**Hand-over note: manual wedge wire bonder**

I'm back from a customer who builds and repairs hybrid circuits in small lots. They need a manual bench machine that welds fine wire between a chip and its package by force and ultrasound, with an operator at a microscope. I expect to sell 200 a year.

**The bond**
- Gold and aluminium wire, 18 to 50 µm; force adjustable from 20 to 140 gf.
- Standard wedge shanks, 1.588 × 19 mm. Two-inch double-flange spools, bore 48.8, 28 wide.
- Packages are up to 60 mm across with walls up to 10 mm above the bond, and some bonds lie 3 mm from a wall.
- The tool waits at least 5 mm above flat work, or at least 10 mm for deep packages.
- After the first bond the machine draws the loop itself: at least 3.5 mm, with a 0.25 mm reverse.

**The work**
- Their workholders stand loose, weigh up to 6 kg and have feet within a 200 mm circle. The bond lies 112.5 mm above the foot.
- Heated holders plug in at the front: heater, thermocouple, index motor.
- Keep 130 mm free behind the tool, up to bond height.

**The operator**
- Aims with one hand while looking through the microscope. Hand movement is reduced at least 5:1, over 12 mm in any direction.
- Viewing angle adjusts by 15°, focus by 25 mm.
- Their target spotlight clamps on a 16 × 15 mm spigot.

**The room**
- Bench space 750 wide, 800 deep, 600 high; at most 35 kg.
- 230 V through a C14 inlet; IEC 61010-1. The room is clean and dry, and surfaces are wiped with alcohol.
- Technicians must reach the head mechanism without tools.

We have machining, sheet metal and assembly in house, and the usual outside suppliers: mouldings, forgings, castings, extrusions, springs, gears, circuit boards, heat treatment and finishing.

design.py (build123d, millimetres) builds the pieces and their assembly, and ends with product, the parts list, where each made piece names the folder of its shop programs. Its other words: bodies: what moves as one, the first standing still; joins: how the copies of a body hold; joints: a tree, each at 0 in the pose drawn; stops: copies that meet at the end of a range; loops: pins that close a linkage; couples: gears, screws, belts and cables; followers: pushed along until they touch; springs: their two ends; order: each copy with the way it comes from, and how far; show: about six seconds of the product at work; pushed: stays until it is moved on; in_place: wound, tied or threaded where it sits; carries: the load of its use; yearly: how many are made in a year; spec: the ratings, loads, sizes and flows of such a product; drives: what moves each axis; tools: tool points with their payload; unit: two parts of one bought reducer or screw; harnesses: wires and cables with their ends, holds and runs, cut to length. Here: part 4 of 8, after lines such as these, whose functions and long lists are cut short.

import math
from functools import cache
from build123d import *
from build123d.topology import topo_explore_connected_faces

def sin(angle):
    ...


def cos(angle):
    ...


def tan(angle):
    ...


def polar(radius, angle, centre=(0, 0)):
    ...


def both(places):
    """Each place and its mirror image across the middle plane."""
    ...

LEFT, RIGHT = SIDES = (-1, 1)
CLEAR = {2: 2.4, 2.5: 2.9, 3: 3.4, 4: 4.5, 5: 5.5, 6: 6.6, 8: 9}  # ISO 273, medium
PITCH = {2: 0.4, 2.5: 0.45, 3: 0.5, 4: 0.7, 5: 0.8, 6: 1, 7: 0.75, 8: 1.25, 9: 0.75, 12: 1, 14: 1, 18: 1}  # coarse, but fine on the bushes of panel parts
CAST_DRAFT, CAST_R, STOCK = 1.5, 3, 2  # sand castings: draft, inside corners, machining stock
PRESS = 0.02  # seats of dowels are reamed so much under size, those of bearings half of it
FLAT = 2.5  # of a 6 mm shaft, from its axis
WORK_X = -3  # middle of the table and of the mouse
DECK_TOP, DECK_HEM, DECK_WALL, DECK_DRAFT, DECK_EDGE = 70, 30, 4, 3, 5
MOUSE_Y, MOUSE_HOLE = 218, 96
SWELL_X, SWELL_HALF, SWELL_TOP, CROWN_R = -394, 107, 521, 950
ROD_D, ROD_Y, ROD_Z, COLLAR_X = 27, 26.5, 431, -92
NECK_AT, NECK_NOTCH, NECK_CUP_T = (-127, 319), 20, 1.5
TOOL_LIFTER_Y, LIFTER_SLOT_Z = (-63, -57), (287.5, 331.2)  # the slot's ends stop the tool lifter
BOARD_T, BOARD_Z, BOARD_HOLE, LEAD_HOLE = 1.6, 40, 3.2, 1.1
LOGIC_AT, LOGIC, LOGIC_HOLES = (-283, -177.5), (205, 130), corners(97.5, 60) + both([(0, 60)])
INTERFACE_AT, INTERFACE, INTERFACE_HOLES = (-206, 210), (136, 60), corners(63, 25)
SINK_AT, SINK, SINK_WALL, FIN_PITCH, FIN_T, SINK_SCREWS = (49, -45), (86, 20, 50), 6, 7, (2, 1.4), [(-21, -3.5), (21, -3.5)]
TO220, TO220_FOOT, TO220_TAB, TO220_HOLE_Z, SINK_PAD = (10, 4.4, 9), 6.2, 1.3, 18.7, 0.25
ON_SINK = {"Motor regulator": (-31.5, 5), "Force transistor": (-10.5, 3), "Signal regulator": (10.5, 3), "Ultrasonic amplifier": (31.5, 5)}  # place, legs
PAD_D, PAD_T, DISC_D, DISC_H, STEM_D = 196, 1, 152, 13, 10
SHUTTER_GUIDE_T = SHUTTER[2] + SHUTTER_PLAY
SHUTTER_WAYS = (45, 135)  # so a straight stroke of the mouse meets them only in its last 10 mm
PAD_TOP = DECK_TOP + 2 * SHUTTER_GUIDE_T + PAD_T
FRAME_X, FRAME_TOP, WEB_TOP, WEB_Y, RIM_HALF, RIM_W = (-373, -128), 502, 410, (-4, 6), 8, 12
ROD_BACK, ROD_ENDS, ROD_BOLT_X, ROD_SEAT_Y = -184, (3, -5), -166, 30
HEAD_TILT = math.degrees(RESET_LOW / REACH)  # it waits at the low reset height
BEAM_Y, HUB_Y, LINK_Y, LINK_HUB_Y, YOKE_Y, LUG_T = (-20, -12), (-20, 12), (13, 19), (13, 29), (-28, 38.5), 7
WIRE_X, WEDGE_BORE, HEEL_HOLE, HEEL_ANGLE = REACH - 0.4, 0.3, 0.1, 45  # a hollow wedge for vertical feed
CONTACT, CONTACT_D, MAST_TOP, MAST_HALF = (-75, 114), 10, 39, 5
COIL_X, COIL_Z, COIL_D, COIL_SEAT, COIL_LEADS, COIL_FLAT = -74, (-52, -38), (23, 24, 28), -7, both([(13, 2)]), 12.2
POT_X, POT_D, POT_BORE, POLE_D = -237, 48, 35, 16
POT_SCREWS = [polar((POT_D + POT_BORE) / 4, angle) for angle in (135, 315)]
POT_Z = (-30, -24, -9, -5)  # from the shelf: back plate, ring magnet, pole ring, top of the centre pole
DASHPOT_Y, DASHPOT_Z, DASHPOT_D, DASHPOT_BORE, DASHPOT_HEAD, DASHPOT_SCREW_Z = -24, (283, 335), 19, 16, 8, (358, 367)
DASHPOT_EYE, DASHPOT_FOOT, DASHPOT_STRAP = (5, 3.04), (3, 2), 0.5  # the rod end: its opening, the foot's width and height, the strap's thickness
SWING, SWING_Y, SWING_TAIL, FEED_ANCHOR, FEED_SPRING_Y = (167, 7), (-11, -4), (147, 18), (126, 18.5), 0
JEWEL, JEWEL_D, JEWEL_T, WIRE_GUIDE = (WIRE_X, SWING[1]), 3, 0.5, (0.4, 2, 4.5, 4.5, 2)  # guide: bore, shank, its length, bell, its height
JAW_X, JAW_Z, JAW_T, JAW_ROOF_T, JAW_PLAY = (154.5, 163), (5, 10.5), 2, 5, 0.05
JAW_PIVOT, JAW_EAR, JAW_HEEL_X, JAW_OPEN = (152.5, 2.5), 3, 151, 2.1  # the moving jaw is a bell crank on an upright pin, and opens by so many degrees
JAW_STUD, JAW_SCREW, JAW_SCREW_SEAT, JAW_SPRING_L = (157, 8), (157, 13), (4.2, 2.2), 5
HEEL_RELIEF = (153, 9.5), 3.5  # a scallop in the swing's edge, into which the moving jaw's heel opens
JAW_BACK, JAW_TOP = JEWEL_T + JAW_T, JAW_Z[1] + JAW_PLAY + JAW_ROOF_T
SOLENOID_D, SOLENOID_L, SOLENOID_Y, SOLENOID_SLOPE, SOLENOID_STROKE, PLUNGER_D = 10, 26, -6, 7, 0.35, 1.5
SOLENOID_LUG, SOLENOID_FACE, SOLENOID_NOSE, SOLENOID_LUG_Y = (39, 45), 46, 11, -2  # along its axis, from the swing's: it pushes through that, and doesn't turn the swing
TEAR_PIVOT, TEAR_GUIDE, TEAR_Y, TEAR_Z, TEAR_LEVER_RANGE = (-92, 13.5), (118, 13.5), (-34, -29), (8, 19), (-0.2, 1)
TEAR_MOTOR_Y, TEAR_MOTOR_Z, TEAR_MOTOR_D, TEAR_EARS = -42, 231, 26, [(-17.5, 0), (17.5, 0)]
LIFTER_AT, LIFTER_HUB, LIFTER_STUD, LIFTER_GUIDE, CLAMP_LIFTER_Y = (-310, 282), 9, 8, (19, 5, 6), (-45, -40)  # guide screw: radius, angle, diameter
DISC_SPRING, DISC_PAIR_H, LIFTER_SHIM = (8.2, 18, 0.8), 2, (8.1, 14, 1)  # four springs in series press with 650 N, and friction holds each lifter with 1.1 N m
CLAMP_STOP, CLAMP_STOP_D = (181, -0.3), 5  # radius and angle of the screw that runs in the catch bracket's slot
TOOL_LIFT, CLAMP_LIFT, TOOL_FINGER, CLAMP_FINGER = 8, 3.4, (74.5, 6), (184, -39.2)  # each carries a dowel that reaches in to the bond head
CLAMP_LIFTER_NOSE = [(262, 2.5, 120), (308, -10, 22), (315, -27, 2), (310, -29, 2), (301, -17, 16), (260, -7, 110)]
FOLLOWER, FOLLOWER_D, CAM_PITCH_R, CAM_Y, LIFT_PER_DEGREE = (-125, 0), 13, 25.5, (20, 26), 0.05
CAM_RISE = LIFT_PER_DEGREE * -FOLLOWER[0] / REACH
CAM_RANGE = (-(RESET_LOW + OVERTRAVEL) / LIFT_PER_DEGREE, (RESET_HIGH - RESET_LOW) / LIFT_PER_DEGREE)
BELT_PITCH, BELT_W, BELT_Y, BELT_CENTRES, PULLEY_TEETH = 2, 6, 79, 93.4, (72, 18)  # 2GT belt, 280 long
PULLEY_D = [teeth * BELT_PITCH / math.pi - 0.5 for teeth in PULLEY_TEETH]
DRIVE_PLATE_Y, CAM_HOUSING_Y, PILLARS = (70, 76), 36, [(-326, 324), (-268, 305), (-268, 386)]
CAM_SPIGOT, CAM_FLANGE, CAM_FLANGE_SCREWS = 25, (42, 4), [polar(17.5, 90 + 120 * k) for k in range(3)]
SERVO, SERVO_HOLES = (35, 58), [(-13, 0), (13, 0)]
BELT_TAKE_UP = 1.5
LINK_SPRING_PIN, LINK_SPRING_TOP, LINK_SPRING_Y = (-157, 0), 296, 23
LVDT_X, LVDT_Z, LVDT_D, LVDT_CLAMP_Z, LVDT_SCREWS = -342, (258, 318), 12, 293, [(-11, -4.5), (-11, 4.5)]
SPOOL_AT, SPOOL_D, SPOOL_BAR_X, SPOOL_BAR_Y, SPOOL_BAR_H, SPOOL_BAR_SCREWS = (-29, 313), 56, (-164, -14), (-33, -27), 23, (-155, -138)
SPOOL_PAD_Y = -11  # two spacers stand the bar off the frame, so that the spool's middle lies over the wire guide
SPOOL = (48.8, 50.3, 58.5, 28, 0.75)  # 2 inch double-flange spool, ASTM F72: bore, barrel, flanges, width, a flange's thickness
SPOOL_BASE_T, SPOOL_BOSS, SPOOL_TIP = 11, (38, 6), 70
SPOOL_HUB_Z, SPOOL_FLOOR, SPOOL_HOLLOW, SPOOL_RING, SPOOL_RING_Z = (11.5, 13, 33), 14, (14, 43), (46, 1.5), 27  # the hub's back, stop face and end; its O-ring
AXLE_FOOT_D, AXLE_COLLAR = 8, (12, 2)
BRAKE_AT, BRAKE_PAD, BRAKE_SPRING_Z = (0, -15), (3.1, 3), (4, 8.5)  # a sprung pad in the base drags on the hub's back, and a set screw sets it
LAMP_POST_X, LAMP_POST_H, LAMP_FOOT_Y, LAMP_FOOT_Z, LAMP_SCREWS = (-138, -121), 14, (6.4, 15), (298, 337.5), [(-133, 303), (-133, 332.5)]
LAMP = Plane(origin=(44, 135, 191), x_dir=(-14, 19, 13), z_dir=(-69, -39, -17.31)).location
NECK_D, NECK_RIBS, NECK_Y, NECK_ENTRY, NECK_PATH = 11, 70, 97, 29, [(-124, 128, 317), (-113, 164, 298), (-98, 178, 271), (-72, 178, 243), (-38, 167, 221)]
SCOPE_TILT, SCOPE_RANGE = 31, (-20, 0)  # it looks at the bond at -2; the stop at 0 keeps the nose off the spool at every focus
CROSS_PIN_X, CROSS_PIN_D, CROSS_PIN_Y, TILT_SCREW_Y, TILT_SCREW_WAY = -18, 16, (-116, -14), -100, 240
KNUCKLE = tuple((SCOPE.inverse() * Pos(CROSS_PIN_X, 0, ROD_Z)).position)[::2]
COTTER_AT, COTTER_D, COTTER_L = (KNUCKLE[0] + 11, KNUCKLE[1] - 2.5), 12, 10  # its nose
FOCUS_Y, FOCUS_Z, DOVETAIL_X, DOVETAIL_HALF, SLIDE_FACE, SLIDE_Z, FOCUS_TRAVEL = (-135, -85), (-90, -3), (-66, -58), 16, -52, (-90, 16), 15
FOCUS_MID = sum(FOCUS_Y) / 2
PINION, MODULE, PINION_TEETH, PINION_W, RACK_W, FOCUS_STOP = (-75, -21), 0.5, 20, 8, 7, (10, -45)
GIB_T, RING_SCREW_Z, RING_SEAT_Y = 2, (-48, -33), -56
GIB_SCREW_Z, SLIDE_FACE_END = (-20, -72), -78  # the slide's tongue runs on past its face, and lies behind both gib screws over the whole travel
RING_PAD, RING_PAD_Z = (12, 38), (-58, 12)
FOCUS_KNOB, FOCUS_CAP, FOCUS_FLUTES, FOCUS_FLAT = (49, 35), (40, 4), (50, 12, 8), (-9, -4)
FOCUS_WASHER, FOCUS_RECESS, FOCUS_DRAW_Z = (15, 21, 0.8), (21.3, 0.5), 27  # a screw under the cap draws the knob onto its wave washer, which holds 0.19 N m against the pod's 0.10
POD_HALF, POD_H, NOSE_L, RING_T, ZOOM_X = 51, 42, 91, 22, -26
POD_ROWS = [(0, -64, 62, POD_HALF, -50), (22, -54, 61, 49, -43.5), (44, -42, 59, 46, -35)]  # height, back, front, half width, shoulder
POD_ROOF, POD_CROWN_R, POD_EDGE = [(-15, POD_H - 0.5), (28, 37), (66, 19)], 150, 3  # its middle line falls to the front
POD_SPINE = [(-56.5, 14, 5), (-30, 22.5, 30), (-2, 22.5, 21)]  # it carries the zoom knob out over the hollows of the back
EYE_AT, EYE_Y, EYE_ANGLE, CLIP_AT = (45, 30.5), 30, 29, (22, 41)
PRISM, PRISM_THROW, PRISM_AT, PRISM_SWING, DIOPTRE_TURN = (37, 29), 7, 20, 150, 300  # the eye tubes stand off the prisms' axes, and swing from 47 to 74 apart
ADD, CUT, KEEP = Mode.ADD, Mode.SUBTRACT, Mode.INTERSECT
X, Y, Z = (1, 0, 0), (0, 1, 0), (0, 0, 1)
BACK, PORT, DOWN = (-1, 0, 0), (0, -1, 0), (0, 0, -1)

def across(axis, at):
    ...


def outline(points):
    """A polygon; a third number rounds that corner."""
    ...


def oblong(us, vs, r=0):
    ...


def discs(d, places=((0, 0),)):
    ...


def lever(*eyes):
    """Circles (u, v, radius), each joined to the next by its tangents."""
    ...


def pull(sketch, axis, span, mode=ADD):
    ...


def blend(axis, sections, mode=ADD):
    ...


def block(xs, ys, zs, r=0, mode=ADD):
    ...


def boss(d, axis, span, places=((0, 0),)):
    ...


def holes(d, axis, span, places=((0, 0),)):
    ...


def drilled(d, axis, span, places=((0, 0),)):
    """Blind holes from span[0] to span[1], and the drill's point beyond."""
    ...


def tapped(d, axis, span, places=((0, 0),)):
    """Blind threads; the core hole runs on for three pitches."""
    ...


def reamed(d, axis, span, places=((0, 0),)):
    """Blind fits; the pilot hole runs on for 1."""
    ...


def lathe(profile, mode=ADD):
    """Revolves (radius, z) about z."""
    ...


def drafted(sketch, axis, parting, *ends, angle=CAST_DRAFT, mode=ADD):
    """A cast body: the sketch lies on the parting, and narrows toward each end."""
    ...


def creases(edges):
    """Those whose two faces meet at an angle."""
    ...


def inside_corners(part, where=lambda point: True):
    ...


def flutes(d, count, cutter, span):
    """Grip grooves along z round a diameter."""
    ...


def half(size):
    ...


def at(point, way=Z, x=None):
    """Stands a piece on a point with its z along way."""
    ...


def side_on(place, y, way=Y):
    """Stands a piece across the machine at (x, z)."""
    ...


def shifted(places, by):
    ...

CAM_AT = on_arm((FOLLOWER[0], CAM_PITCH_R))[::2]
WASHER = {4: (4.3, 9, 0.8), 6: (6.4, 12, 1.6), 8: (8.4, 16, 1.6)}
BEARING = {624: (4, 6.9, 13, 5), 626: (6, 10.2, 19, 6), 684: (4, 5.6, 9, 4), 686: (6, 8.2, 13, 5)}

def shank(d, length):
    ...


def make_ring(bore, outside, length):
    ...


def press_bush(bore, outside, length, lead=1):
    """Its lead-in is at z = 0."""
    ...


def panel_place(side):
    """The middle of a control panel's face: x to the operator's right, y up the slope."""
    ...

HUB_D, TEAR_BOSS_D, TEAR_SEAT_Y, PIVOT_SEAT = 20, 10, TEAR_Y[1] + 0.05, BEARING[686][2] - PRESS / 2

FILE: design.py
def make_coil_former():
    """Hangs from the arm by its stem; z = 0 is its seat."""
    (low, high), (bore, barrel, rim) = (z - COIL_SEAT for z in COIL_Z), (d / 2 for d in COIL_D)
    with BuildPart() as part:
        lathe([(0, 7), (1.5, 7), (2, 6.5), (2, 0), (3.5, 0), (3.5, high + 4), (rim, high + 4), (rim, high), (barrel, high), (barrel, low), (bore, low), (bore, high + 2.5), (0, high + 2.5)])
        block((COIL_FLAT, rim), half(2 * rim), (high, high + 4), mode=CUT)  # the coil's leads pass here
    return part.part


def make_force_coil():
    return make_ring(*COIL_D[1:], COIL_Z[1] - COIL_Z[0])


def make_magnet_pot():
    """Back plate and centre pole, glued to magnet and pole piece on a centring mandrel. The gap lies where the coil stands while the wedge bonds."""
    back, seat, _, top = POT_Z
    with BuildPart() as part:
        lathe([(0, back), (POT_D / 2, back), (POT_D / 2, seat), (POT_BORE / 2 - 0.05, seat), (POT_BORE / 2 - 0.05, seat + 1), (POLE_D / 2, seat + 1), (POLE_D / 2, top), (0, top)])
    return part.part


def make_pole_piece():
    with BuildPart() as part:
        boss(POT_D, "z", (POT_Z[2], 0))
        holes(POT_BORE, "z", (POT_Z[2], 0))
        holes(3, "z", (POT_Z[2], 0), POT_SCREWS)
    return part.part


def make_dashpot_bracket():
    back, screws = WEB_Y[0] - DASHPOT_Y, [(0, z - DASHPOT_Z[1]) for z in DASHPOT_SCREW_Z]
    with BuildPart() as part:
        pull(outline([(-9, back), (-9, -9, 8), (9, -9, 8), (9, back)]), "z", (0, 6))
        block(half(18), (back - 10, back), (0, 41))
        holes(6, "z", (0, 6))
        holes(CLEAR[4], "y", (0, back), screws)
    return part.part


def make_dashpot():
    """The cylinder's head, with the slotted screw that sets its bleed."""
    with BuildPart() as part:
        lathe([(0, 11), (1.5, 11), (1.5, 9), (3, 9), (3, 0), (DASHPOT_D / 2, 0), (DASHPOT_D / 2, -DASHPOT_HEAD), (0, -DASHPOT_HEAD)])
        block(half(4), half(0.6), (10, 11), mode=CUT)
    return part.part


def make_dashpot_piston():
    """The foot of its rod stands on the arm's tail pin."""
    (long, high), (wide, thick) = DASHPOT_EYE, DASHPOT_FOOT
    with BuildPart() as part:
        lathe([(0, 2), (0.8, 2), (0.8, 56), (7.97, 56), (7.97, 70), (0, 70)])
        block(half(long), half(wide), (high / 2, high / 2 + thick))
    return part.part


def make_dashpot_strap():
    """Closes the rod's end under the pin, so that it damps both ways; the opening is long enough for the pin's arc."""
    (long, high), (wide, thick), t = DASHPOT_EYE, DASHPOT_FOOT, DASHPOT_STRAP
    side = [(long / 2, -high / 2, t), (long / 2, high / 2 + thick), (long / 2 + t, high / 2 + thick), (long / 2 + t, -high / 2 - t, 2 * t)]
    with BuildPart() as part:
        pull(outline(side + [(-x, z, *r) for x, z, *r in side[::-1]]), "y", half(wide))
    return part.part


# Wire clamp. The swing is built about its own axis, and the jaws about the arm's.
SWING_MID, JAW_FIT = sum(SWING_Y) / 2, 2.1


def on_swing(*places):
    return shifted(places, (-SWING[0], -SWING[1]))


def make_clamp_swing():
    (tail, stud, screw), (seat, deep) = on_swing(SWING_TAIL, JAW_STUD, JAW_SCREW), JAW_SCREW_SEAT
    with BuildPart() as part:
        pull(lever((*tail, 3), (0, 0, 5), (*stud, 2.5)), "y", SWING_Y)
        fillet(inside_corners(part.part), 1.6)
        holes(HEEL_RELIEF[1], "y", SWING_Y, on_swing(HEEL_RELIEF[0]))
        for d, place in ((4, (0, 0)), (2, tail), (2, stud), (JAW_FIT, screw)):
            holes(d, "y", SWING_Y, [place])
        holes(seat, "y", (SWING_Y[0], SWING_Y[0] + deep), [screw])
        holes(2, "x", (0, 5), [(SWING_MID, 0)])
    return part.part


def make_clamp_wheel():
    """The knurled wheel and its spindle, bonded into the bearings. Its thread shifts the swing and the jaws sideways; a set screw then locks it."""
    with BuildPart() as part:
        lathe([*shank(4, 15), (2, -8), (2 - PRESS / 2, -8), (2 - PRESS / 2, 0), (2.7, 0), (2.7, 1), (7.5, 1), (8, 1.5), (8, 7.5), (7.5, 8), (0, 8)])
    return part.part


def make_fixed_jaw():
    """Its roof carries the wire guide and the moving jaw's pin. Its screw draws it onto the swing, and the stud keeps it from turning."""
    (x, y), seat, roof = JAW_PIVOT, SWING_Y[1], (JAW_TOP - JAW_ROOF_T, JAW_TOP)
    with BuildPart() as part:
        pull(outline([(JAW_X[0], JAW_Z[0]), (JAW_X[1], JAW_Z[0]), (JAW_X[1], roof[1]), (x - JAW_EAR, roof[1]), (x - JAW_EAR, roof[0]), (JAW_X[0], roof[0], 1.05)]), "y", (seat, -JEWEL_T))
        block((x, JAW_X[1]), (seat, JAW_BACK), roof)
        block((x - JAW_EAR, x + JAW_EAR), (seat, y + JAW_EAR), roof)
        holes(3, "z", roof, [JAW_PIVOT])
        drilled(WIRE_GUIDE[1], "z", (roof[1], roof[0] - 0.6), [(WIRE_X, 0)])
        holes(JAW_FIT, "y", (seat, 0), [JAW_STUD])
        holes(2, "y", (seat, JAW_BACK), [JAW_SCREW])
    return part.part


def moving_jaw_plan():
    (x, y), eye, heel, reach = JAW_PIVOT, 2.3, JAW_HEEL_X + JAW_T, SOLENOID_Y - 1.5
    return [(JAW_HEEL_X, 0), (JAW_HEEL_X, reach), (heel - 0.5, reach), (heel, JEWEL_T, 0.3), (JAW_X[1], JEWEL_T), (JAW_X[1], JAW_BACK),
            (x + eye, JAW_BACK, 0.3), (x + eye, y + eye, 1.8), (x - eye, y + eye, 2.2), (x - eye, 1, 1)]


def make_moving_jaw():
    """The plunger pushes its heel."""
    with BuildPart() as part:
        pull(outline(moving_jaw_plan()), "z", JAW_Z)
        holes(2, "z", JAW_Z, [JAW_PIVOT])
        holes(CLEAR[2], "y", (0, JAW_BACK), [JAW_STUD])
    return part.part


def make_wire_guide():
    """A closed eyelet, whose bell takes the wire from anywhere on the spool, taut or slack. z = 0 is its seat."""
    bore, stem, long, bell, high = WIRE_GUIDE
    with BuildPart() as part:
        lathe([(bore / 2, -long), (stem / 2 - 0.02, -long), (stem / 2 - 0.02, 0), (bell / 2, 0), (bell / 2, high, 0.3), (bore / 2, high, 1.6)])
    return part.part


@cache
def make_jaw_nut():
    return make_ring(2, 5, 2)


def make_solenoid():
    with BuildPart() as part:
        lathe([(0.8, -SOLENOID_NOSE), (2, -SOLENOID_NOSE), (2, 0), (SOLENOID_D / 2, 0), (SOLENOID_D / 2, SOLENOID_L), (0.8, SOLENOID_L)])
    return part.part


def make_solenoid_plunger():
    """The solenoid is screwed in until this ball end is just clear of the jaw's heel, and locked by its nut."""
    r, cap = PLUNGER_D / 2, SOLENOID_L + SOLENOID_STROKE
    ball = (SWING[0] - JAW_HEEL_X + JAW_PLAY + r) / cos(SOLENOID_SLOPE) - SOLENOID_FACE
    with BuildPart() as part:
        add(at((0, 0, ball), DOWN) * make_probe(PLUNGER_D, cap - ball))
        boss(7, "z", (cap, SOLENOID_L + 2))
    return part.part


def make_tear_lever():
    """Near its nose it slides between a boss of the arm and the guide screw's head, with 0.1 of side play."""
    (low, high), (back, _), (guide, middle), end, nose = TEAR_Z, TEAR_PIVOT, TEAR_GUIDE, SWING_TAIL[0] + 5, SWING_TAIL[1] - 1
    with BuildPart() as part:
        pull(outline([(back - 6, low, 5), (guide - 16, low, 10), (guide - 4, low - 3), (guide + 4, low - 3), (end, nose - 4), (end, nose), (end - 12, nose, 10), (guide + 8, high), (back - 6, high, 5)]), "y", TEAR_Y)
        block(half(12), (TEAR_MOTOR_Y - 4, TEAR_Y[0]), (low, low + 3))
        pull(lever((72, middle, 2), (104, middle, 2)), "y", TEAR_Y, CUT)
        pull(lever(*[(guide, middle - (guide - back) * sin(angle), CLEAR[4] / 2) for angle in TEAR_LEVER_RANGE]), "y", TEAR_Y, CUT)
        holes(4, "y", TEAR_Y, [TEAR_PIVOT])
    return part.part


def make_tear_motor():
    with BuildPart() as part:
        lathe([(0, -15), (TEAR_MOTOR_D / 2, -15), (TEAR_MOTOR_D / 2, 1), (8, 1), (8, 4), (4.5, 5), (4.5, 13), (0, 13)])
        pull(lever((*TEAR_EARS[0], 4), (0, 0, 12), (*TEAR_EARS[1], 4)), "z", (0, 1))
        holes(3.1, "z", (-8, 13))
        holes(CLEAR[3], "z", (0, 1), TEAR_EARS)
    return part.part


@cache
def make_probe(d, length):
    """A push rod with a ball end; z = 0 is the middle of the ball."""
    with BuildPart() as part:
        with BuildSketch(Plane.XZ):
            with BuildLine():
                CenterArc((0, 0), d / 2, 0, 90)
                Polyline((0, d / 2), (0, -length), (d / 2, -length), (d / 2, 0))
            make_face()
        revolve(axis=Axis.Z)
    return part.part


# Lifters
LIFTER_STACK = WEB_Y[0] - TOOL_LIFTER_Y[0] + LIFTER_SHIM[2]


def lifter_holes(ys):
    """The slot round the guide screw is longer than the lift."""
    radius, angle, d = LIFTER_GUIDE
    holes(LIFTER_STUD, "y", ys)
    pull(lever((*polar(radius, angle + 1.5), d / 2 + 0.3), (*polar(radius, angle - TOOL_LIFT - 1.5), d / 2 + 0.3)), "y", ys, CUT)


def make_tool_lifter():
    """A flat bar that steps down behind the magnet catch, and ends in a finger tab."""
    with BuildPart() as part:
        pull(lever((0, 0, LIFTER_HUB), (LIFTER_GUIDE[0], 0, LIFTER_HUB + 1.5), (96, 2, 9)), "y", TOOL_LIFTER_Y)
        pull(lever((96, -0.5, 6.5), (190, 12, 7), (215, 14.5, 7)), "y", TOOL_LIFTER_Y)
        pull(lever((219.5, 11.5, 3.5), (220, 26, 3)), "y", TOOL_LIFTER_Y)
        fillet(inside_corners(part.part), 3)
        holes(4 - PRESS, "y", TOOL_LIFTER_Y, [TOOL_FINGER])
        lifter_holes(TOOL_LIFTER_Y)
    return part.part


def make_clamp_lifter():
    """It dips under the tool lifter's finger. Its own finger, on a leg, lifts the tear lever: the head rises to its stop, and the jaws rise from the wedge."""
    (x, z), leg = CLAMP_FINGER, 4.5
    back = [(0, LIFTER_HUB), (30, LIFTER_HUB, 20), (56, -3, 20), (132, -3, 80), (176, 4, 80)]
    belly = [(x + leg, -5.5, 6), (x + leg, z - leg, 4), (x - leg, z - leg, 4), (x - leg, -7, 6), (132, -14, 80), (52, -14, 40), (26, -LIFTER_HUB, 40), (0, -LIFTER_HUB)]
    with BuildPart() as part:
        pull(outline(back + CLAMP_LIFTER_NOSE + belly), "y", CLAMP_LIFTER_Y)
        boss(2 * LIFTER_HUB, "y", CLAMP_LIFTER_Y)
        holes(3 - PRESS, "y", CLAMP_LIFTER_Y, [CLAMP_FINGER])
        holes(4, "y", CLAMP_LIFTER_Y, [polar(*CLAMP_STOP)])
        lifter_holes(CLAMP_LIFTER_Y)
    return part.part


@cache
def make_disc_spring(size, pair_high):
    """As fitted, with its rim at z = 0."""
    (bore, outside, t), high = size, pair_high / 2
    with BuildPart() as part:
        lathe([(bore / 2, high - t), (outside / 2 - 0.3, 0), (outside / 2, 0), (outside / 2, t), (bore / 2 + 0.3, high), (bore / 2, high)])
    return part.part


def make_long_spacer():
    return make_ring(LIFTER_STUD + 0.1, 13, WEB_Y[0] - WASHER[8][2] - CLAMP_LIFTER_Y[1])


def make_short_spacer():
    """The guide screw keeps it from turning, so that one lifter doesn't drag the other."""
    guide, ys = polar(*LIFTER_GUIDE[:2]), (TOOL_LIFTER_Y[1] + DISC_PAIR_H, CLAMP_LIFTER_Y[0] - DISC_PAIR_H)
    with BuildPart() as part:
        pull(lever((0, 0, LIFTER_HUB), (*guide, 6)), "y", ys)
        holes(LIFTER_STUD + 0.2, "y", ys)
        holes(CLEAR[LIFTER_GUIDE[2]], "y", ys, [guide])
    return part.part


# Z drive
def make_height_link():
    with BuildPart() as part:
        pull(lever((*CONTACT, 9), (0, 0, 9.5), (FOLLOWER[0], 0, 7), (-182, 0, 7)), "y", LINK_Y)
        fillet(part.edges().filter_by(Axis.Y).sort_by_distance((-17, LINK_Y[0], 9))[0], 10)
        boss(19, "y", LINK_HUB_Y)
        boss(6.6, "y", (LINK_Y[1], CAM_Y[0]), [FOLLOWER])
        holes(PIVOT_SEAT, "y", LINK_HUB_Y)
        for d, place in ((12, CONTACT), (4, FOLLOWER), (3, LINK_SPRING_PIN)):
            holes(d, "y", LINK_HUB_Y, [place])
    return part.part


def make_contact_bush():
    with BuildPart() as part:
        lathe([(4, -8), (8, -8), (8, -6), (6.03, -6), (6.03, 0), (5.9, 0.5), (5.9, 22), (4, 22)])
    return part.part


def make_contact_pin():
    with BuildPart() as part:
        lathe([(0, -4), (3.6, -4), (4.03, -3), (4.03, 22), (CONTACT_D / 2, 22), (CONTACT_D / 2, 37), (8, 37), (8, 43), (0, 43)])
        tapped(3, "z", (43, 36))
    return part.part


def cam_normal(angle):
    """The way from the track to the roller's axis when the cam has turned by angle."""
    return 270 + HEAD_TILT - angle + math.degrees(math.atan(math.degrees(CAM_RISE) / (CAM_PITCH_R + CAM_RISE * angle)))


def cam_point(angle, stock=0):
    """Where the follower touches: an Archimedean spiral, less the roller."""
    return polar(stock - FOLLOWER_D / 2, cam_normal(angle), polar(CAM_PITCH_R + CAM_RISE * angle, 270 + HEAD_TILT - angle))


def make_height_cam(stock=0):
    """stock: what track and bore have on them before grinding."""
    first, last = CAM_TRACK
    rim = [cam_point(first + (last - first) * k / 30, stock) for k in range(31)]
    with BuildPart() as part:
        with BuildSketch(across("y", CAM_Y[0])):
            with BuildLine():
                Spline(*rim)
                Line(rim[-1], rim[0])
            make_face()
        extrude(amount=CAM_Y[1] - CAM_Y[0], dir=Y)
        boss(CAM_HUB_D, "y", (CAM_Y[1], CAM_HOUSING_Y - 1))
        fillet(inside_corners(part.part), CAM_ROOT_R)
        boss(10, "y", (CAM_Y[1], CAM_HOUSING_Y))
        holes(6 - 2 * stock, "y", (CAM_Y[0], CAM_HOUSING_Y))
        holes(3, "z", (0, CAM_HUB_D / 2), [(0, CAM_SET_Y[0])])
    return part.part


CAM_TRACK, CAM_HUB_D, CAM_ROOT_R = (CAM_RANGE[0] - 9, CAM_RANGE[1] + 9), 16, 1
CAM_SET_Y = (CAM_Y[1] + 4.5, BELT_Y + 11)


def make_cam_shaft():
    with BuildPart() as part:
        boss(6 - PRESS, "y", (CAM_Y[0], CAM_SET_Y[1] + 4))
        chamfer(part.edges().filter_by(GeomType.CIRCLE), 0.5)
        for y in CAM_SET_Y:
            block(half(6), (y - 2.5, y + 2.5), (FLAT, 3), mode=CUT)
    return part.part


def make_cam_housing():
    """Its spigot slips into the drive plate and its flange is screwed on, so that nothing closes the bearing's seat."""
    (_, _, outside, width), length, plate = BEARING[626], DRIVE_PLATE_Y[1] - CAM_HOUSING_Y, DRIVE_PLATE_Y[0] - CAM_HOUSING_Y
    seat, spigot, rim, neck = (outside - PRESS / 2) / 2, CAM_SPIGOT / 2 - 0.02, CAM_FLANGE[0] / 2, plate - CAM_FLANGE[1]
    with BuildPart() as part:
        lathe([(seat, 0), (14, 0), (14, neck), (rim, neck), (rim, plate), (spigot, plate), (spigot, length - 0.5), (spigot - 0.5, length), (seat, length), (seat, length - width), (8, length - width), (8, width), (seat, width)])
        holes(CLEAR[3], "z", (neck, plate), [(x, -z) for x, z in CAM_FLANGE_SCREWS])
    return part.part


def drive_plate_blank():
    """About the cam's axis."""
    with BuildPart() as part:
        pull(outline([(-20, -22, 16), (22, -22, 16), (32, 40, 30), (32, 133, 8), (-16, 133, 16), (-47, 62, 12)]), "y", DRIVE_PLATE_Y)
    return part.part


def make_drive_plate():
    servo, pillars = (0, BELT_CENTRES), shifted(PILLARS, (-CAM_AT[0], -CAM_AT[1]))
    with BuildPart() as part:
        add(drive_plate_blank())
        holes(CAM_SPIGOT, "y", DRIVE_PLATE_Y)
        holes(3, "y", DRIVE_PLATE_Y, CAM_FLANGE_SCREWS)
        holes(CLEAR[5], "y", DRIVE_PLATE_Y, pillars)
        for d, (x, z) in zip((16.1, CLEAR[3], CLEAR[3]), [servo, *shifted(SERVO_HOLES, servo)]):  # the servo slides to tension the belt
            pull(lever((x, z - BELT_TAKE_UP, d / 2), (x, z + BELT_TAKE_UP, d / 2)), "y", DRIVE_PLATE_Y, CUT)
    return part.part


def make_pillar():
    return make_ring(CLEAR[5], 12, DRIVE_PLATE_Y[0] - WEB_Y[1])


def make_servo():
    d, length = SERVO
    with BuildPart() as part:
        lathe([(0, -length), (d / 2 - 3, -length), (d / 2 - 3, 14 - length), (d / 2, 14 - length), (d / 2, 0), (8, 0), (8, 3), (2.05, 3), (2.05, -30), (0, -30)])
        holes(3, "z", (-5, 0), SERVO_HOLES)
    return part.part


def make_pulley(d, bore, hub):
    """z = 0 lies on the drive plate's face."""
    track = BELT_Y - DRIVE_PLATE_Y[1] - 0.5
    with BuildPart() as part:
        lathe([(bore / 2, 0), (4.9, 0), (4.9, track - 1), (d / 2 + 2, track - 1), (d / 2 + 2, track), (d / 2, track), (d / 2, track + BELT_W + 1), (d / 2 + 2, track + BELT_W + 1), (d / 2 + 2, track + BELT_W + 2), (hub / 2, track + BELT_W + 2), (hub / 2, 18), (bore / 2, 18)])
        holes(3, "y", (-hub, 0), [(0, CAM_SET_Y[1] - DRIVE_PLATE_Y[1])])
    return part.part


def make_belt():
    with BuildPart() as part:
        for grow, mode in ((0.8, ADD), (0, CUT)):
            pull(lever((0, 0, PULLEY_D[0] / 2 + grow), (0, BELT_CENTRES, PULLEY_D[1] / 2 + grow)), "y", (0, BELT_W), mode)
    return part.part


LVDT_Y = sum(LINK_Y) / 2


def make_lvdt_clamp():
    back = WEB_Y[1] - LVDT_Y
    with BuildPart() as part:
        block((-16, 9), (back, 11), half(17))
        fillet(part.edges().filter_by(Axis.Y), 3)
        holes(LVDT_D, "z", half(17))
        holes(3, "y", (0, 11))
        holes(CLEAR[3], "y", (back, 11), LVDT_SCREWS)
    return part.part


# Spool holder
def make_spool_bar():
    """About the spool's axis."""
    (back, front), (outer, inner) = (x - SPOOL_AT[0] for x in SPOOL_BAR_X), SPOOL_BAR_Y
    with BuildPart() as part:
        block((back, front), SPOOL_BAR_Y, half(SPOOL_BAR_H))
        pull(lever((-27, 0, 2.25), (1, 0, 2.25)), "y", SPOOL_BAR_Y, CUT)
        pull(lever((-27, 0, 4.5), (3, 0, 4.5)), "y", (outer, outer + 2), CUT)
        holes(CLEAR[5], "y", SPOOL_BAR_Y, [(x - SPOOL_AT[0], 0) for x in SPOOL_BAR_SCREWS])
    return part.part


def make_spool_spacer():
    return make_ring(CLEAR[5], 12, SPOOL_PAD_Y - SPOOL_BAR_Y[1])


def make_spool_base():
    rim, bore, seat = SPOOL_D / 2, AXLE_FOOT_D / 2 + 0.05, SPOOL_BASE_T - AXLE_COLLAR[1]
    with BuildPart() as part:
        lathe([(bore, 0), (SPOOL_BOSS[0] / 2, 0), (SPOOL_BOSS[0] / 2, SPOOL_BOSS[1]), (rim, SPOOL_BOSS[1], 1.5), (rim, SPOOL_BASE_T), (bore, SPOOL_BASE_T)])
        holes(AXLE_COLLAR[0] + 1, "z", (seat, SPOOL_BASE_T))
        holes(4 - PITCH[4], "z", (0, SPOOL_BASE_T), [BRAKE_AT])
        holes(4, "z", (0, BRAKE_SPRING_Z[0] + 2), [BRAKE_AT])
    return part.part


def make_brake_pad():
    return make_ring(0, *BRAKE_PAD)


def make_brake_spring():
    return make_ring(2.6, 3, BRAKE_SPRING_Z[1] - BRAKE_SPRING_Z[0])


def make_spool_axle():
    """The spool screw draws its collar onto the base, and the base onto the bar"""
    foot, collar, journal, seat, end = AXLE_FOOT_D / 2, AXLE_COLLAR[0] / 2, 2 - PRESS / 2, SPOOL_BASE_T - AXLE_COLLAR[1], SPOOL_HUB_Z[2] + 0.1
    with BuildPart() as part:
        lathe([(0, 0.5), (foot, 0.5), (foot, seat), (collar, seat), (collar, SPOOL_BASE_T), (2.7, SPOOL_BASE_T), (2.7, SPOOL_HUB_Z[0]), (journal, SPOOL_HUB_Z[0]), (journal, end), (1.5, end), (1.5, end + 6.6), (1.1, end + 7), (0, end + 7)])
        tapped(4, "z", (0.5, 7.2))
    return part.part


SPOOL_GROOVE = (SPOOL_RING[0] + 0.2, 2)  # root, width


def spool_hub_blank():
    (back, stop, end), spigot, (_, _, outside, width) = SPOOL_HUB_Z, SPOOL[0] / 2 - 0.1, BEARING[684]
    with BuildPart() as part:
        lathe([(3.5, back), (26, back), (26, stop), (spigot, stop), (spigot, end - 1), (spigot - 0.5, end), (3.5, end)])
        for span in ((back, back + width), (end - width, end)):
            holes(outside - 2 * PRESS, "z", span)
        pull(discs(SPOOL_D) - discs(SPOOL_GROOVE[0]), "z", [SPOOL_RING_Z + z for z in half(SPOOL_GROOVE[1])], CUT)
    return part.part


def make_spool_hub():
    """The spool is pushed on over its O-ring, and turns with it on two ball bearings; the brake pad drags on its back."""
    with BuildPart() as part:
        add(spool_hub_blank())
        pull(discs(SPOOL_HOLLOW[1]) - discs(SPOOL_HOLLOW[0]), "z", (SPOOL_FLOOR, SPOOL_HUB_Z[2]), CUT)
    return part.part

def make_spool_nut():
    """Keeps the hub on its axle."""
    length = SPOOL_TIP - SPOOL_HUB_Z[2]
    with BuildPart() as part:
        lathe([(1.25, 0), (2.6, 0), (3, 0.8), (3, length), (1.25, length)])
        holes(3, "z", (0, 9))
        holes(3.2, "z", (0, 2))  # clears the thread's run-out
    return part.part


def make_wire_spool():
    bore, barrel, rim, wide, t = SPOOL
    with BuildPart() as part:
        lathe([(bore / 2, 0), (rim / 2, 0), (rim / 2, t), (barrel / 2, t), (barrel / 2, wide - t), (rim / 2, wide - t), (rim / 2, wide), (bore / 2, wide)])
        holes(3, "z", (0, wide), [polar(rim / 2, 225)])  # the notch for the wire's end
    return part.part


# Lamp
NECK_SET_Y, LAMP_LEADS_Y = NECK_Y - 6, 73


def make_lamp_post():
    """Bolted to the frame's front rim. A set screw locks the gooseneck's stud in it"""
    (seat, heel), (low, high), end, (x, z) = LAMP_FOOT_Y, LAMP_FOOT_Z, NECK_Y - NECK_CUP_T, NECK_AT
    under, top = (z + rise for rise in half(LAMP_POST_H))
    with BuildPart() as part:
        pull(outline([(seat, low), (heel, low), (heel, under, 2), (end, under), (end, top), (heel, top, 2), (heel, high), (seat, high)]), "x", LAMP_POST_X)
        holes(CLEAR[5], "y", LAMP_FOOT_Y, LAMP_SCREWS)
        tapped(8, "y", (end, end - 11), [NECK_AT])
        drilled(8 - PITCH[8], "y", (end, LAMP_LEADS_Y - 4), [NECK_AT])  # the lamp's leads leave it at the back
        holes(5, "x", (LAMP_POST_X[0], x), [(LAMP_LEADS_Y, z)])
        holes(4, "x", (LAMP_POST_X[0], x), [(NECK_SET_Y, z)])
    return part.part


def make_neck_cup():
    """Held under the gooseneck's foot, it closes the notch between door and front cover."""
    rim, top = NECK_NOTCH / 2 - 0.6, SWELL_HALF - NECK_Y - 0.5
    with BuildPart() as part:
        lathe([(4.1, -NECK_CUP_T), (rim, -NECK_CUP_T), (rim, top), (8, top), (8, 0), (4.1, 0)])
    return part.part


def make_gooseneck():
    """From its foot on the lamp post."""
    foot, entry = Vector(NECK_AT[0], NECK_Y, NECK_AT[1]), Plane(LAMP).x_dir
    end = (LAMP * Pos(28, 0, NECK_ENTRY)).position - foot
    with BuildPart() as part:
        with BuildLine() as path:
            Spline((0, 12, 0), *[Vector(p) - foot for p in NECK_PATH], end, tangents=(Y, -entry))
        spine, steps = path.line.edge(), 2 * NECK_RIBS
        loft([spine.location_at(k / steps, frame_method=FrameMethod.CORRECTED) * discs(NECK_D - k % 2) for k in range(steps + 1)], ruled=True)
        boss(NECK_D + 1.5, "y", (0, 13))
        boss(8, "y", (-9, 0))
        extrude(Plane(origin=end + entry, z_dir=-entry) * discs(NECK_D + 1.5), amount=9.5)
    return part.part


def make_lamp_shade():
    with BuildPart() as part:
        for wall, mode in ((0, ADD), (1, CUT)):
            lathe([(0, wall), (22 - wall, wall, 20 - wall), (22 - wall, 40, 14 + wall), (32 - wall, 60, 40 - wall), (36 - wall, 81), (0, 81)], mode)
        boss(6, "z", (-2, 0.5))
        holes(NECK_D + 1.5, "x", (0, 30), [(0, NECK_ENTRY)])
    return part.part


def make_lamp_reflector():
    with BuildPart() as part:
        lathe([(0, 1), (2, 1), (10, 10), (10, 48), (24, 62, 20), (27, 77), (34.23, 77), (34.52, 78.5), (25.5, 78.5), (22.5, 63, 19), (9, 52), (3.5, 52), (3.5, 68, 3), (0, 68)])
    return part.part


# Microscope support
def support_rod(side, end):
    """Along x, about its axis."""
    slot = lambda width: lever((ROD_BOLT_X - 2, 0, width / 2), (ROD_BOLT_X + 24, 0, width / 2))
    with BuildPart() as part:
        boss(ROD_D, "x", (ROD_BACK, end))
        chamfer(part.edges().filter_by(GeomType.CIRCLE), 0.8)
        pull(slot(CLEAR[8]), "y", half(ROD_D), CUT)
        pull(slot(18), "y", (side * (ROD_SEAT_Y - ROD_Y), side * ROD_D), CUT)
    return part.part


def make_left_rod():
    with BuildPart() as part:
        add(support_rod(LEFT, ROD_ENDS[0]))
        holes(CROSS_PIN_D, "y", half(ROD_D + 2), [(CROSS_PIN_X, 0)])
        holes(6, "x", (CROSS_PIN_X, ROD_ENDS[0]))
    return part.part


def make_right_rod():
    with BuildPart() as part:
        add(support_rod(RIGHT, ROD_ENDS[1]))
        boss(16, "x", (ROD_ENDS[1], ROD_ENDS[1] + 15))  # takes a target spotlight
        chamfer(part.faces().sort_by(Axis.X)[-1].edges(), 1)
        tapped(5, "y", (ROD_D / 2, 5), [(-22, 0)])
    return part.part


TILT_GROOVE, TILT_GROOVE_R, TILT_GROOVE_W = [TILT_SCREW_WAY - SCOPE_TILT - angle for angle in SCOPE_RANGE[::-1]], CROSS_PIN_D / 2 - 2.5, 6.2


def make_cross_pin():
    """The tilt screw's tip runs in a groove, whose ends stop the microscope."""
    first, last = TILT_GROOVE
    a, b, ridge = polar(3, first - 90), polar(3, last + 90), polar(TILT_GROOVE_R / cos((last - first) / 2), (first + last) / 2)
    groove = [polar(TILT_GROOVE_R, first, a), polar(10, first, a), polar(10, last, b), polar(TILT_GROOVE_R, last, b), (*ridge, TILT_GROOVE_R)]
    with BuildPart() as part:
        boss(CROSS_PIN_D - 0.04, "y", CROSS_PIN_Y)
        chamfer(part.edges().filter_by(GeomType.CIRCLE), 0.6)
        pull(outline(groove), "y", [TILT_SCREW_Y + y for y in half(TILT_GROOVE_W)], CUT)
        block((CROSS_PIN_D / 2 - 1, 9), (-ROD_Y - 4, -ROD_Y + 4), half(12), mode=CUT)
    return part.part


def dovetail(play, gib=0):
    """Plan of the focus slide's 60 degree way."""
    root, mouth = DOVETAIL_X[0] - play, DOVETAIL_X[1] + 0.3
    wide = lambda x: DOVETAIL_HALF + play - (x - DOVETAIL_X[0]) * tan(30)
    return [(root, FOCUS_MID - wide(root)), (mouth, FOCUS_MID - wide(mouth)), (mouth, FOCUS_MID + wide(mouth) + gib), (root, FOCUS_MID + wide(root) + gib)]


GIB_X = sum(DOVETAIL_X) / 2
GIB_SEAT_Y = FOCUS_MID + DOVETAIL_HALF - (GIB_X - DOVETAIL_X[0]) * tan(30) + GIB_T - 0.8


def make_focus_body():
    (low, high), face = FOCUS_Z, DOVETAIL_X[1]
    back, nose = lambda z: -95 + 15 * (high - z) / (high - low), KNUCKLE[0] - 16
    body = [(face, high), (face, low), (back(low), low, 3)]
    with BuildPart() as part:
        pull(outline([*body, (back(high), high, 3)]), "y", (FOCUS_Y[0], CROSS_PIN_Y[0]))
        pull(outline([*body, (back(-40), -40, 8), (nose, high - 32, 16), (nose, high, 16)]), "y", (CROSS_PIN_Y[0], FOCUS_Y[1]))
        holes(CROSS_PIN_D, "y", FOCUS_Y, [KNUCKLE])
        extrude(Plane(side_on(KNUCKLE, TILT_SCREW_Y, Y) * Rot(0, 0, -TILT_SCREW_WAY) * Rot(0, 90, 0)) * discs(6), amount=20, mode=CUT)
        drilled(COTTER_D, "z", (-45, COTTER_AT[1] + 1), [(COTTER_AT[0], TILT_SCREW_Y)])
        tapped(5, "z", (COTTER_AT[1], -9.5), [(COTTER_AT[0], TILT_SCREW_Y)])
        pull(outline(dovetail(0.04, GIB_T)), "z", FOCUS_Z, CUT)
        block((PINION[0] + 3.5, face), (FOCUS_MID - 4.5, FOCUS_MID + 4.5), FOCUS_Z, mode=CUT)
        reamed(12, "y", (FOCUS_Y[0], FOCUS_MID + 5), [PINION])
        holes(FOCUS_RECESS[0], "y", (FOCUS_Y[0], FOCUS_Y[0] + FOCUS_RECESS[1]), [PINION])
        holes(3, "y", (FOCUS_MID + 10, FOCUS_Y[1]), [(GIB_X, z) for z in GIB_SCREW_Z])
        holes(3, "x", (-100, face), [(FOCUS_MID - FOCUS_STOP[0], FOCUS_STOP[1])])
        drilled(4, "x", (-100, DOVETAIL_X[0] - 9), [(FOCUS_MID - FOCUS_STOP[0], FOCUS_STOP[1])])
    return part.part


def tilt_cotter_blank():
    return make_ring(CLEAR[5], COTTER_D - 0.1, COTTER_L)


def make_tilt_cotter():
    """Its screw wedges its hollow onto the cross pin, which holds about 9 N m against the microscope's 2.4"""
    with BuildPart() as part:
        add(tilt_cotter_blank())
        holes(CROSS_PIN_D - 0.04, "y", half(COTTER_D), [(KNUCKLE[0] - COTTER_AT[0], KNUCKLE[1] - COTTER_AT[1] + COTTER_L)])
    return part.part


def make_gib():
    inner, outer = dovetail(0.02), dovetail(0.02, GIB_T)
    with BuildPart() as part:
        pull(outline([inner[3], inner[2], outer[2], outer[3]]), "z", FOCUS_Z)
        block((DOVETAIL_X[0], DOVETAIL_X[1]), FOCUS_Y, FOCUS_Z, mode=KEEP)
        holes(CLEAR[3], "y", (GIB_SEAT_Y, FOCUS_Y[1]), [(GIB_X, z) for z in GIB_SCREW_Z])
    return part.part


def make_focus_slide():
    y, z = FOCUS_MID - FOCUS_STOP[0], FOCUS_STOP[1]
    with BuildPart() as part:
        pull(outline(dovetail(0)), "z", SLIDE_Z)
        block((DOVETAIL_X[1] + 0.3, SLIDE_FACE), (FOCUS_MID - 18, FOCUS_MID + 18), SLIDE_Z)
        block((DOVETAIL_X[1], SLIDE_FACE), FOCUS_Y, (SLIDE_Z[0], SLIDE_FACE_END), mode=CUT)
        pull(oblong((y - 2, y + 2), (z - FOCUS_TRAVEL - 1.5, z + FOCUS_TRAVEL + 1.5), 1.5), "x", (DOVETAIL_X[0], DOVETAIL_X[0] + 3), CUT)
        tapped(4, "x", (SLIDE_FACE, SLIDE_FACE - 8.5), [(FOCUS_MID, z) for z in RING_SCREW_Z])
    return part.part


def make_rack():
    pitch, line, count = math.pi * MODULE, PINION[0] + MODULE * PINION_TEETH / 2, 13
    flank = lambda rise: pitch / 4 + 0.02 - rise * tan(20)
    teeth = [(line + rise, PINION[1] + k * pitch + side * flank(rise)) for k in range(-count, count + 1) for side, rise in ((-1, -MODULE), (-1, 1.25 * MODULE), (1, 1.25 * MODULE), (1, -MODULE))]
    low, high = teeth[0][1] - 1, teeth[-1][1] + 1
    with BuildPart() as part:
        pull(outline([(DOVETAIL_X[0], low), (line - MODULE, low), *teeth, (line - MODULE, high), (DOVETAIL_X[0], high)]), "y", half(RACK_W))
    return part.part


def make_pinion():
    pitch = MODULE * PINION_TEETH / 2
    base, root = pitch * cos(20), pitch - 1.25 * MODULE
    involute = lambda r: math.degrees(math.tan(math.acos(base / r)) - math.acos(base / r))
    width = lambda r: 90 / PINION_TEETH - math.degrees(0.015 / pitch) + involute(pitch) - involute(r)
    radii = (base, pitch, pitch + MODULE)
    with BuildPart() as part:
        with BuildSketch():
            with BuildLine():
                for k in range(PINION_TEETH):
                    middle, following = 360 * k / PINION_TEETH, 360 * (k + 1) / PINION_TEETH - width(base)
                    rise, fall = ([polar(r, middle + side * width(r)) for r in radii] for side in SIDES)
                    ThreePointArc(*rise)
                    Line(rise[-1], fall[-1])
                    ThreePointArc(*fall)
                    Polyline(fall[0], polar(root, middle + width(base) + 1.5), polar(root, following - 1.5), polar(base, following))
            make_face()
        extrude(amount=PINION_W)
        holes(5, "z", (0, PINION_W))
    return part.part


BUSH_L = FOCUS_MID - PINION_W / 2 - FOCUS_Y[0]


def make_focus_shaft():
    """z = 0 is the body's outer face; +z runs inward."""
    seat = BUSH_L + PINION_W
    with BuildPart() as part:
        lathe([(0, -20), (2.98, -20), (2.98, BUSH_L), (2.515, BUSH_L), (2.515, seat - 0.8), (2.3, seat), (0, seat)])
        block((FLAT, 3), half(6), FOCUS_FLAT, mode=CUT)
        tapped(3, "z", (-20, -14))
    return part.part


def make_focus_bush():
    """Its nose takes the pinion's thrust below the teeth."""
    with BuildPart() as part:
        add(Pos(0, 0, 1) * press_bush(6, 12.03, BUSH_L - 1))
        add(make_ring(6, 8.5, 1))
    return part.part


def focus_knob_blank():
    rim, high = FOCUS_KNOB[0] / 2, FOCUS_KNOB[1]
    with BuildPart() as part:
        lathe([(0, 0), (11, 0), (11, 12), (rim, 14, 1), (rim - 1, high, 2), (0, high)])
        reamed(6, "z", (0, 21))
    return part.part


def make_focus_knob():
    high = FOCUS_KNOB[1]
    with BuildPart() as part:
        add(focus_knob_blank())
        holes(FOCUS_CAP[0], "z", (high + 1 - FOCUS_CAP[1], high))
        holes(CLEAR[3], "z", (0, high))
        holes(6.5, "z", (FOCUS_DRAW_Z, high))
        flutes(*FOCUS_FLUTES, (12, high))
        holes(3, "x", (0, 12), [(0, 6)])
    return part.part


def make_focus_cap():
    return press_bush(0, FOCUS_CAP[0] - 0.1, FOCUS_CAP[1], 0.6)


def pod_plan(back, front, wide, shoulder):
    side = [(front, wide, 14), (shoulder, wide, 4), (back, 20, 50)]
    return outline(side + [(x, -y, r) for x, y, r in side[::-1]])


def nose_plan(grow):
    return oblong((-46 - grow, 36 + grow), half(72 + 2 * grow), 14 + grow)


@cache
def ring_arm_casting():
    """The ring that seats the pod, its arm, and the pad for the focus slide; parted at the ring's top."""
    (outer, inner), back = (FOCUS_MID + y for y in half(RING_PAD[1])), SLIDE_FACE - STOCK - 1.2
    with BuildSketch() as plan:
        add(pod_plan(*POD_ROWS[0][1:]))
        add(outline([(back, outer), (SLIDE_FACE + 19, outer, 6), (34, -POD_HALF + 4), (-44, -POD_HALF + 8), (-44, inner + 16, 15), (back, inner + 5)]))
        fillet([plan.vertices().sort_by_distance((x, y, 0))[0] for x, y in ((30, -POD_HALF), (-44, -POD_HALF))], CAST_R)
    with BuildPart() as part:
        drafted(plan.sketch, "z", STOCK, -RING_T)
        drafted(outline([(back, outer), (SLIDE_FACE + RING_PAD[0], outer), (SLIDE_FACE + RING_PAD[0], inner, CAST_R), (back, inner)]), "z", STOCK, *RING_PAD_Z)
        fillet(inside_corners(part.part), CAST_R)
        pull(outline([(32, -RING_T), (70, -RING_T), (70, -11)]), "y", half(120), CUT)
        drafted(nose_plan(-1.5), "z", -RING_T, STOCK, mode=CUT)
    return part.part


def make_ring_arm():
    screws = [(FOCUS_MID, z) for z in RING_SCREW_Z]
    with BuildPart() as part:
        add(ring_arm_casting())
        block(half(140), (RING_SEAT_Y, 60), (0, 5), mode=CUT)
        block((-70, SLIDE_FACE), (FOCUS_MID - 22, FOCUS_MID + 30), (-60, 15), mode=CUT)
        pull(nose_plan(0.1), "z", (-RING_T, 0), CUT)
        holes(CLEAR[4], "x", (SLIDE_FACE, SLIDE_FACE + 9), screws)
        holes(9, "x", (SLIDE_FACE + 9, SLIDE_FACE + 12), screws)
        tapped(3, "z", (-RING_T, 7 - RING_T), both([CLIP_AT]))
    return part.part


@cache
def make_pod_clip():
    with BuildPart() as part:
        pull(lever((0, 0, 4), (-44, 0, 5.5)), "z", (0, 1))
        holes(CLEAR[3], "z", (0, 1))
    return part.part


def eye_place(side):
    return Pos(EYE_AT[0], side * EYE_Y, EYE_AT[1]) * Rot(0, EYE_ANGLE, 0)


def tube_place(side):
    """At the foot of a prism housing, whose x points to its eye tube."""
    return eye_place(side) * Rot(0, 0, side * (-90 - PRISM_AT))


def make_pod_cover():
    seat = Pos(EYE_AT[0], 0, EYE_AT[1]) * Rot(0, EYE_ANGLE, 0)
    pair = lambda r, y=EYE_Y: lever((0, -y, r), (0, y, r))
    axis_z = POD_H - POD_CROWN_R
    with BuildPart() as walls:
        loft([across("z", z) * pod_plan(*row) for z, *row in POD_ROWS])
    with BuildPart() as top:
        with BuildSketch(Plane.XZ):
            with BuildLine():
                ThreePointArc(*POD_ROOF)
                Polyline(POD_ROOF[2], (POD_ROOF[2][0], -20), (-70, -20), (-70, POD_ROOF[0][1]), POD_ROOF[0])
            make_face()
        revolve(axis=Axis((0, 0, axis_z), X), revolution_arc=60)
    with BuildPart() as seats:
        loft([seat * Pos(-0.8 * z, 0, -z) * pair(PRISM[0] / 2 + 1 + 0.8 * z, EYE_Y - 0.7 * z) for z in (0, 22)], ruled=True)
        add(walls.part, mode=KEEP)
    with BuildPart() as spine:
        pull(outline(POD_SPINE + [(x, -y, *r) for x, y, *r in POD_SPINE[::-1]]), "z", (5, POD_H))
        fillet(spine.faces().sort_by(Axis.Z)[-1].edges(), 1.5)
    with BuildPart() as part:
        add(walls.part)
        add(top.part.rotate(Axis((0, 0, axis_z), X), -30), mode=KEEP)
        fillet([edge for edge in creases(part.edges()) if edge.center().Z > 5], POD_EDGE)
        add([seats.part, spine.part])
        extrude(seat * pair(PRISM[0] / 2 + PRISM_THROW + 1), amount=30, mode=CUT)
        for side in SIDES:
            extrude(eye_place(side) * discs(20.1), amount=-8, mode=CUT)
        holes(8.1, "z", (POD_H - 12, POD_H), [(ZOOM_X, 0)])
    return part.part


def make_pod_nose():
    with BuildPart() as part:
        blend("z", [(-NOSE_L, oblong((-33, 27), half(58), 12)), (-RING_T - 3, nose_plan(0)), (0, nose_plan(0))])
        for side in SIDES:
            block((-40, 30), (side * 34.3, side * 40), (-RING_T - 1, -RING_T + 0.5), mode=CUT)
        holes(40, "z", (-NOSE_L, 5 - NOSE_L))
    return part.part


@cache
def make_prism_housing():
    d, length = PRISM
    with BuildPart() as part:
        pull(lever((0, 0, d / 2), (PRISM_THROW, 0, d / 2)), "z", (1, length))
        fillet(part.faces().sort_by(Axis.Z)[-1].edges(), 2)
        lathe([(0, -8), (10, -8), (10, 0), (d / 2 - 2, 0), (d / 2 - 2, 1), (0, 1)])
        holes(24.1, "z", (length - 8, length), [(PRISM_THROW, 0)])
    return part.part


EYE_TUBE, ZOOM_CAP = [(0, -8), (12, -8), (12, 0), (14, 0), (14, 3), (16, 3), (16, 26, 1), (0, 26)], (27, 16.3, 0.7)  # cap: diameter, seat, thickness


def make_dioptre_ring():
    with BuildPart() as part:
        lathe(EYE_TUBE)
        flutes(31.8, 16, 2.5, (8, 26))
    return part.part


def make_eye_tube():
    with BuildPart() as part:
        lathe(EYE_TUBE)
        holes(2.5, "y", (14.5, 16), [(0, 7), (0, 21)])
    return part.part


@cache
def make_eyepiece():
    with BuildPart() as part:
        lathe([(0, 0), (14, 0), (14, 13, 2), (9, 13), (9, 10), (0, 10)])
    return part.part


def make_zoom_knob():
    d, seat, t = ZOOM_CAP
    with BuildPart() as part:
        lathe([(0, -12), (4, -12), (4, 0.3), (21, 0.3), (21, 1.5), (16.5, 4, 2), (16, seat + t, 1), (d / 2, seat + t), (d / 2, seat), (0, seat)])
        flutes(37, 10, 12, (5, 17))
    return part.part


# Places
def up(places, z, way=Z):
    return [at((*p, z), way) for p in places]


def sideways(places, y, way):
    return [side_on(p, y, way) for p in places]


def frontal(places, x, way=X):
    return [at((x, *p), way) for p in places]


def on_panels(places, z=0):
    return [panel_place(side) * Pos(*p, z) for side in places for p in places[side]]


def within(frame, places):
    return [frame * p for p in places]


LOGIC_BOARD, INTERFACE_BOARD = (Pos(*middle, BOARD_Z) * Rot(0, 0, 90) for middle in (LOGIC_AT, INTERFACE_AT))
HEAT_SINK = LOGIC_BOARD * Pos(*SINK_AT, BOARD_T)
DEVICES = {name: HEAT_SINK * Pos(place, SINK_PAD, 0) for name, (place, _) in ON_SINK.items()}
TAB_BUSHES = [device * side_on((0, TO220_HOLE_Z), TO220_TAB) for device in DEVICES.values()]
TABLE = Pos(WORK_X, 0, 0)
MOUSE = Pos(WORK_X, MOUSE_Y, PAD_TOP)
SHUTTERS = [Pos(WORK_X, MOUSE_Y, DECK_TOP + k * SHUTTER_GUIDE_T) * Rot(0, 0, angle) for k, angle in enumerate(SHUTTER_WAYS)]
MOUSE_TOP = MOUSE * Pos(0, 0, DISC_H)
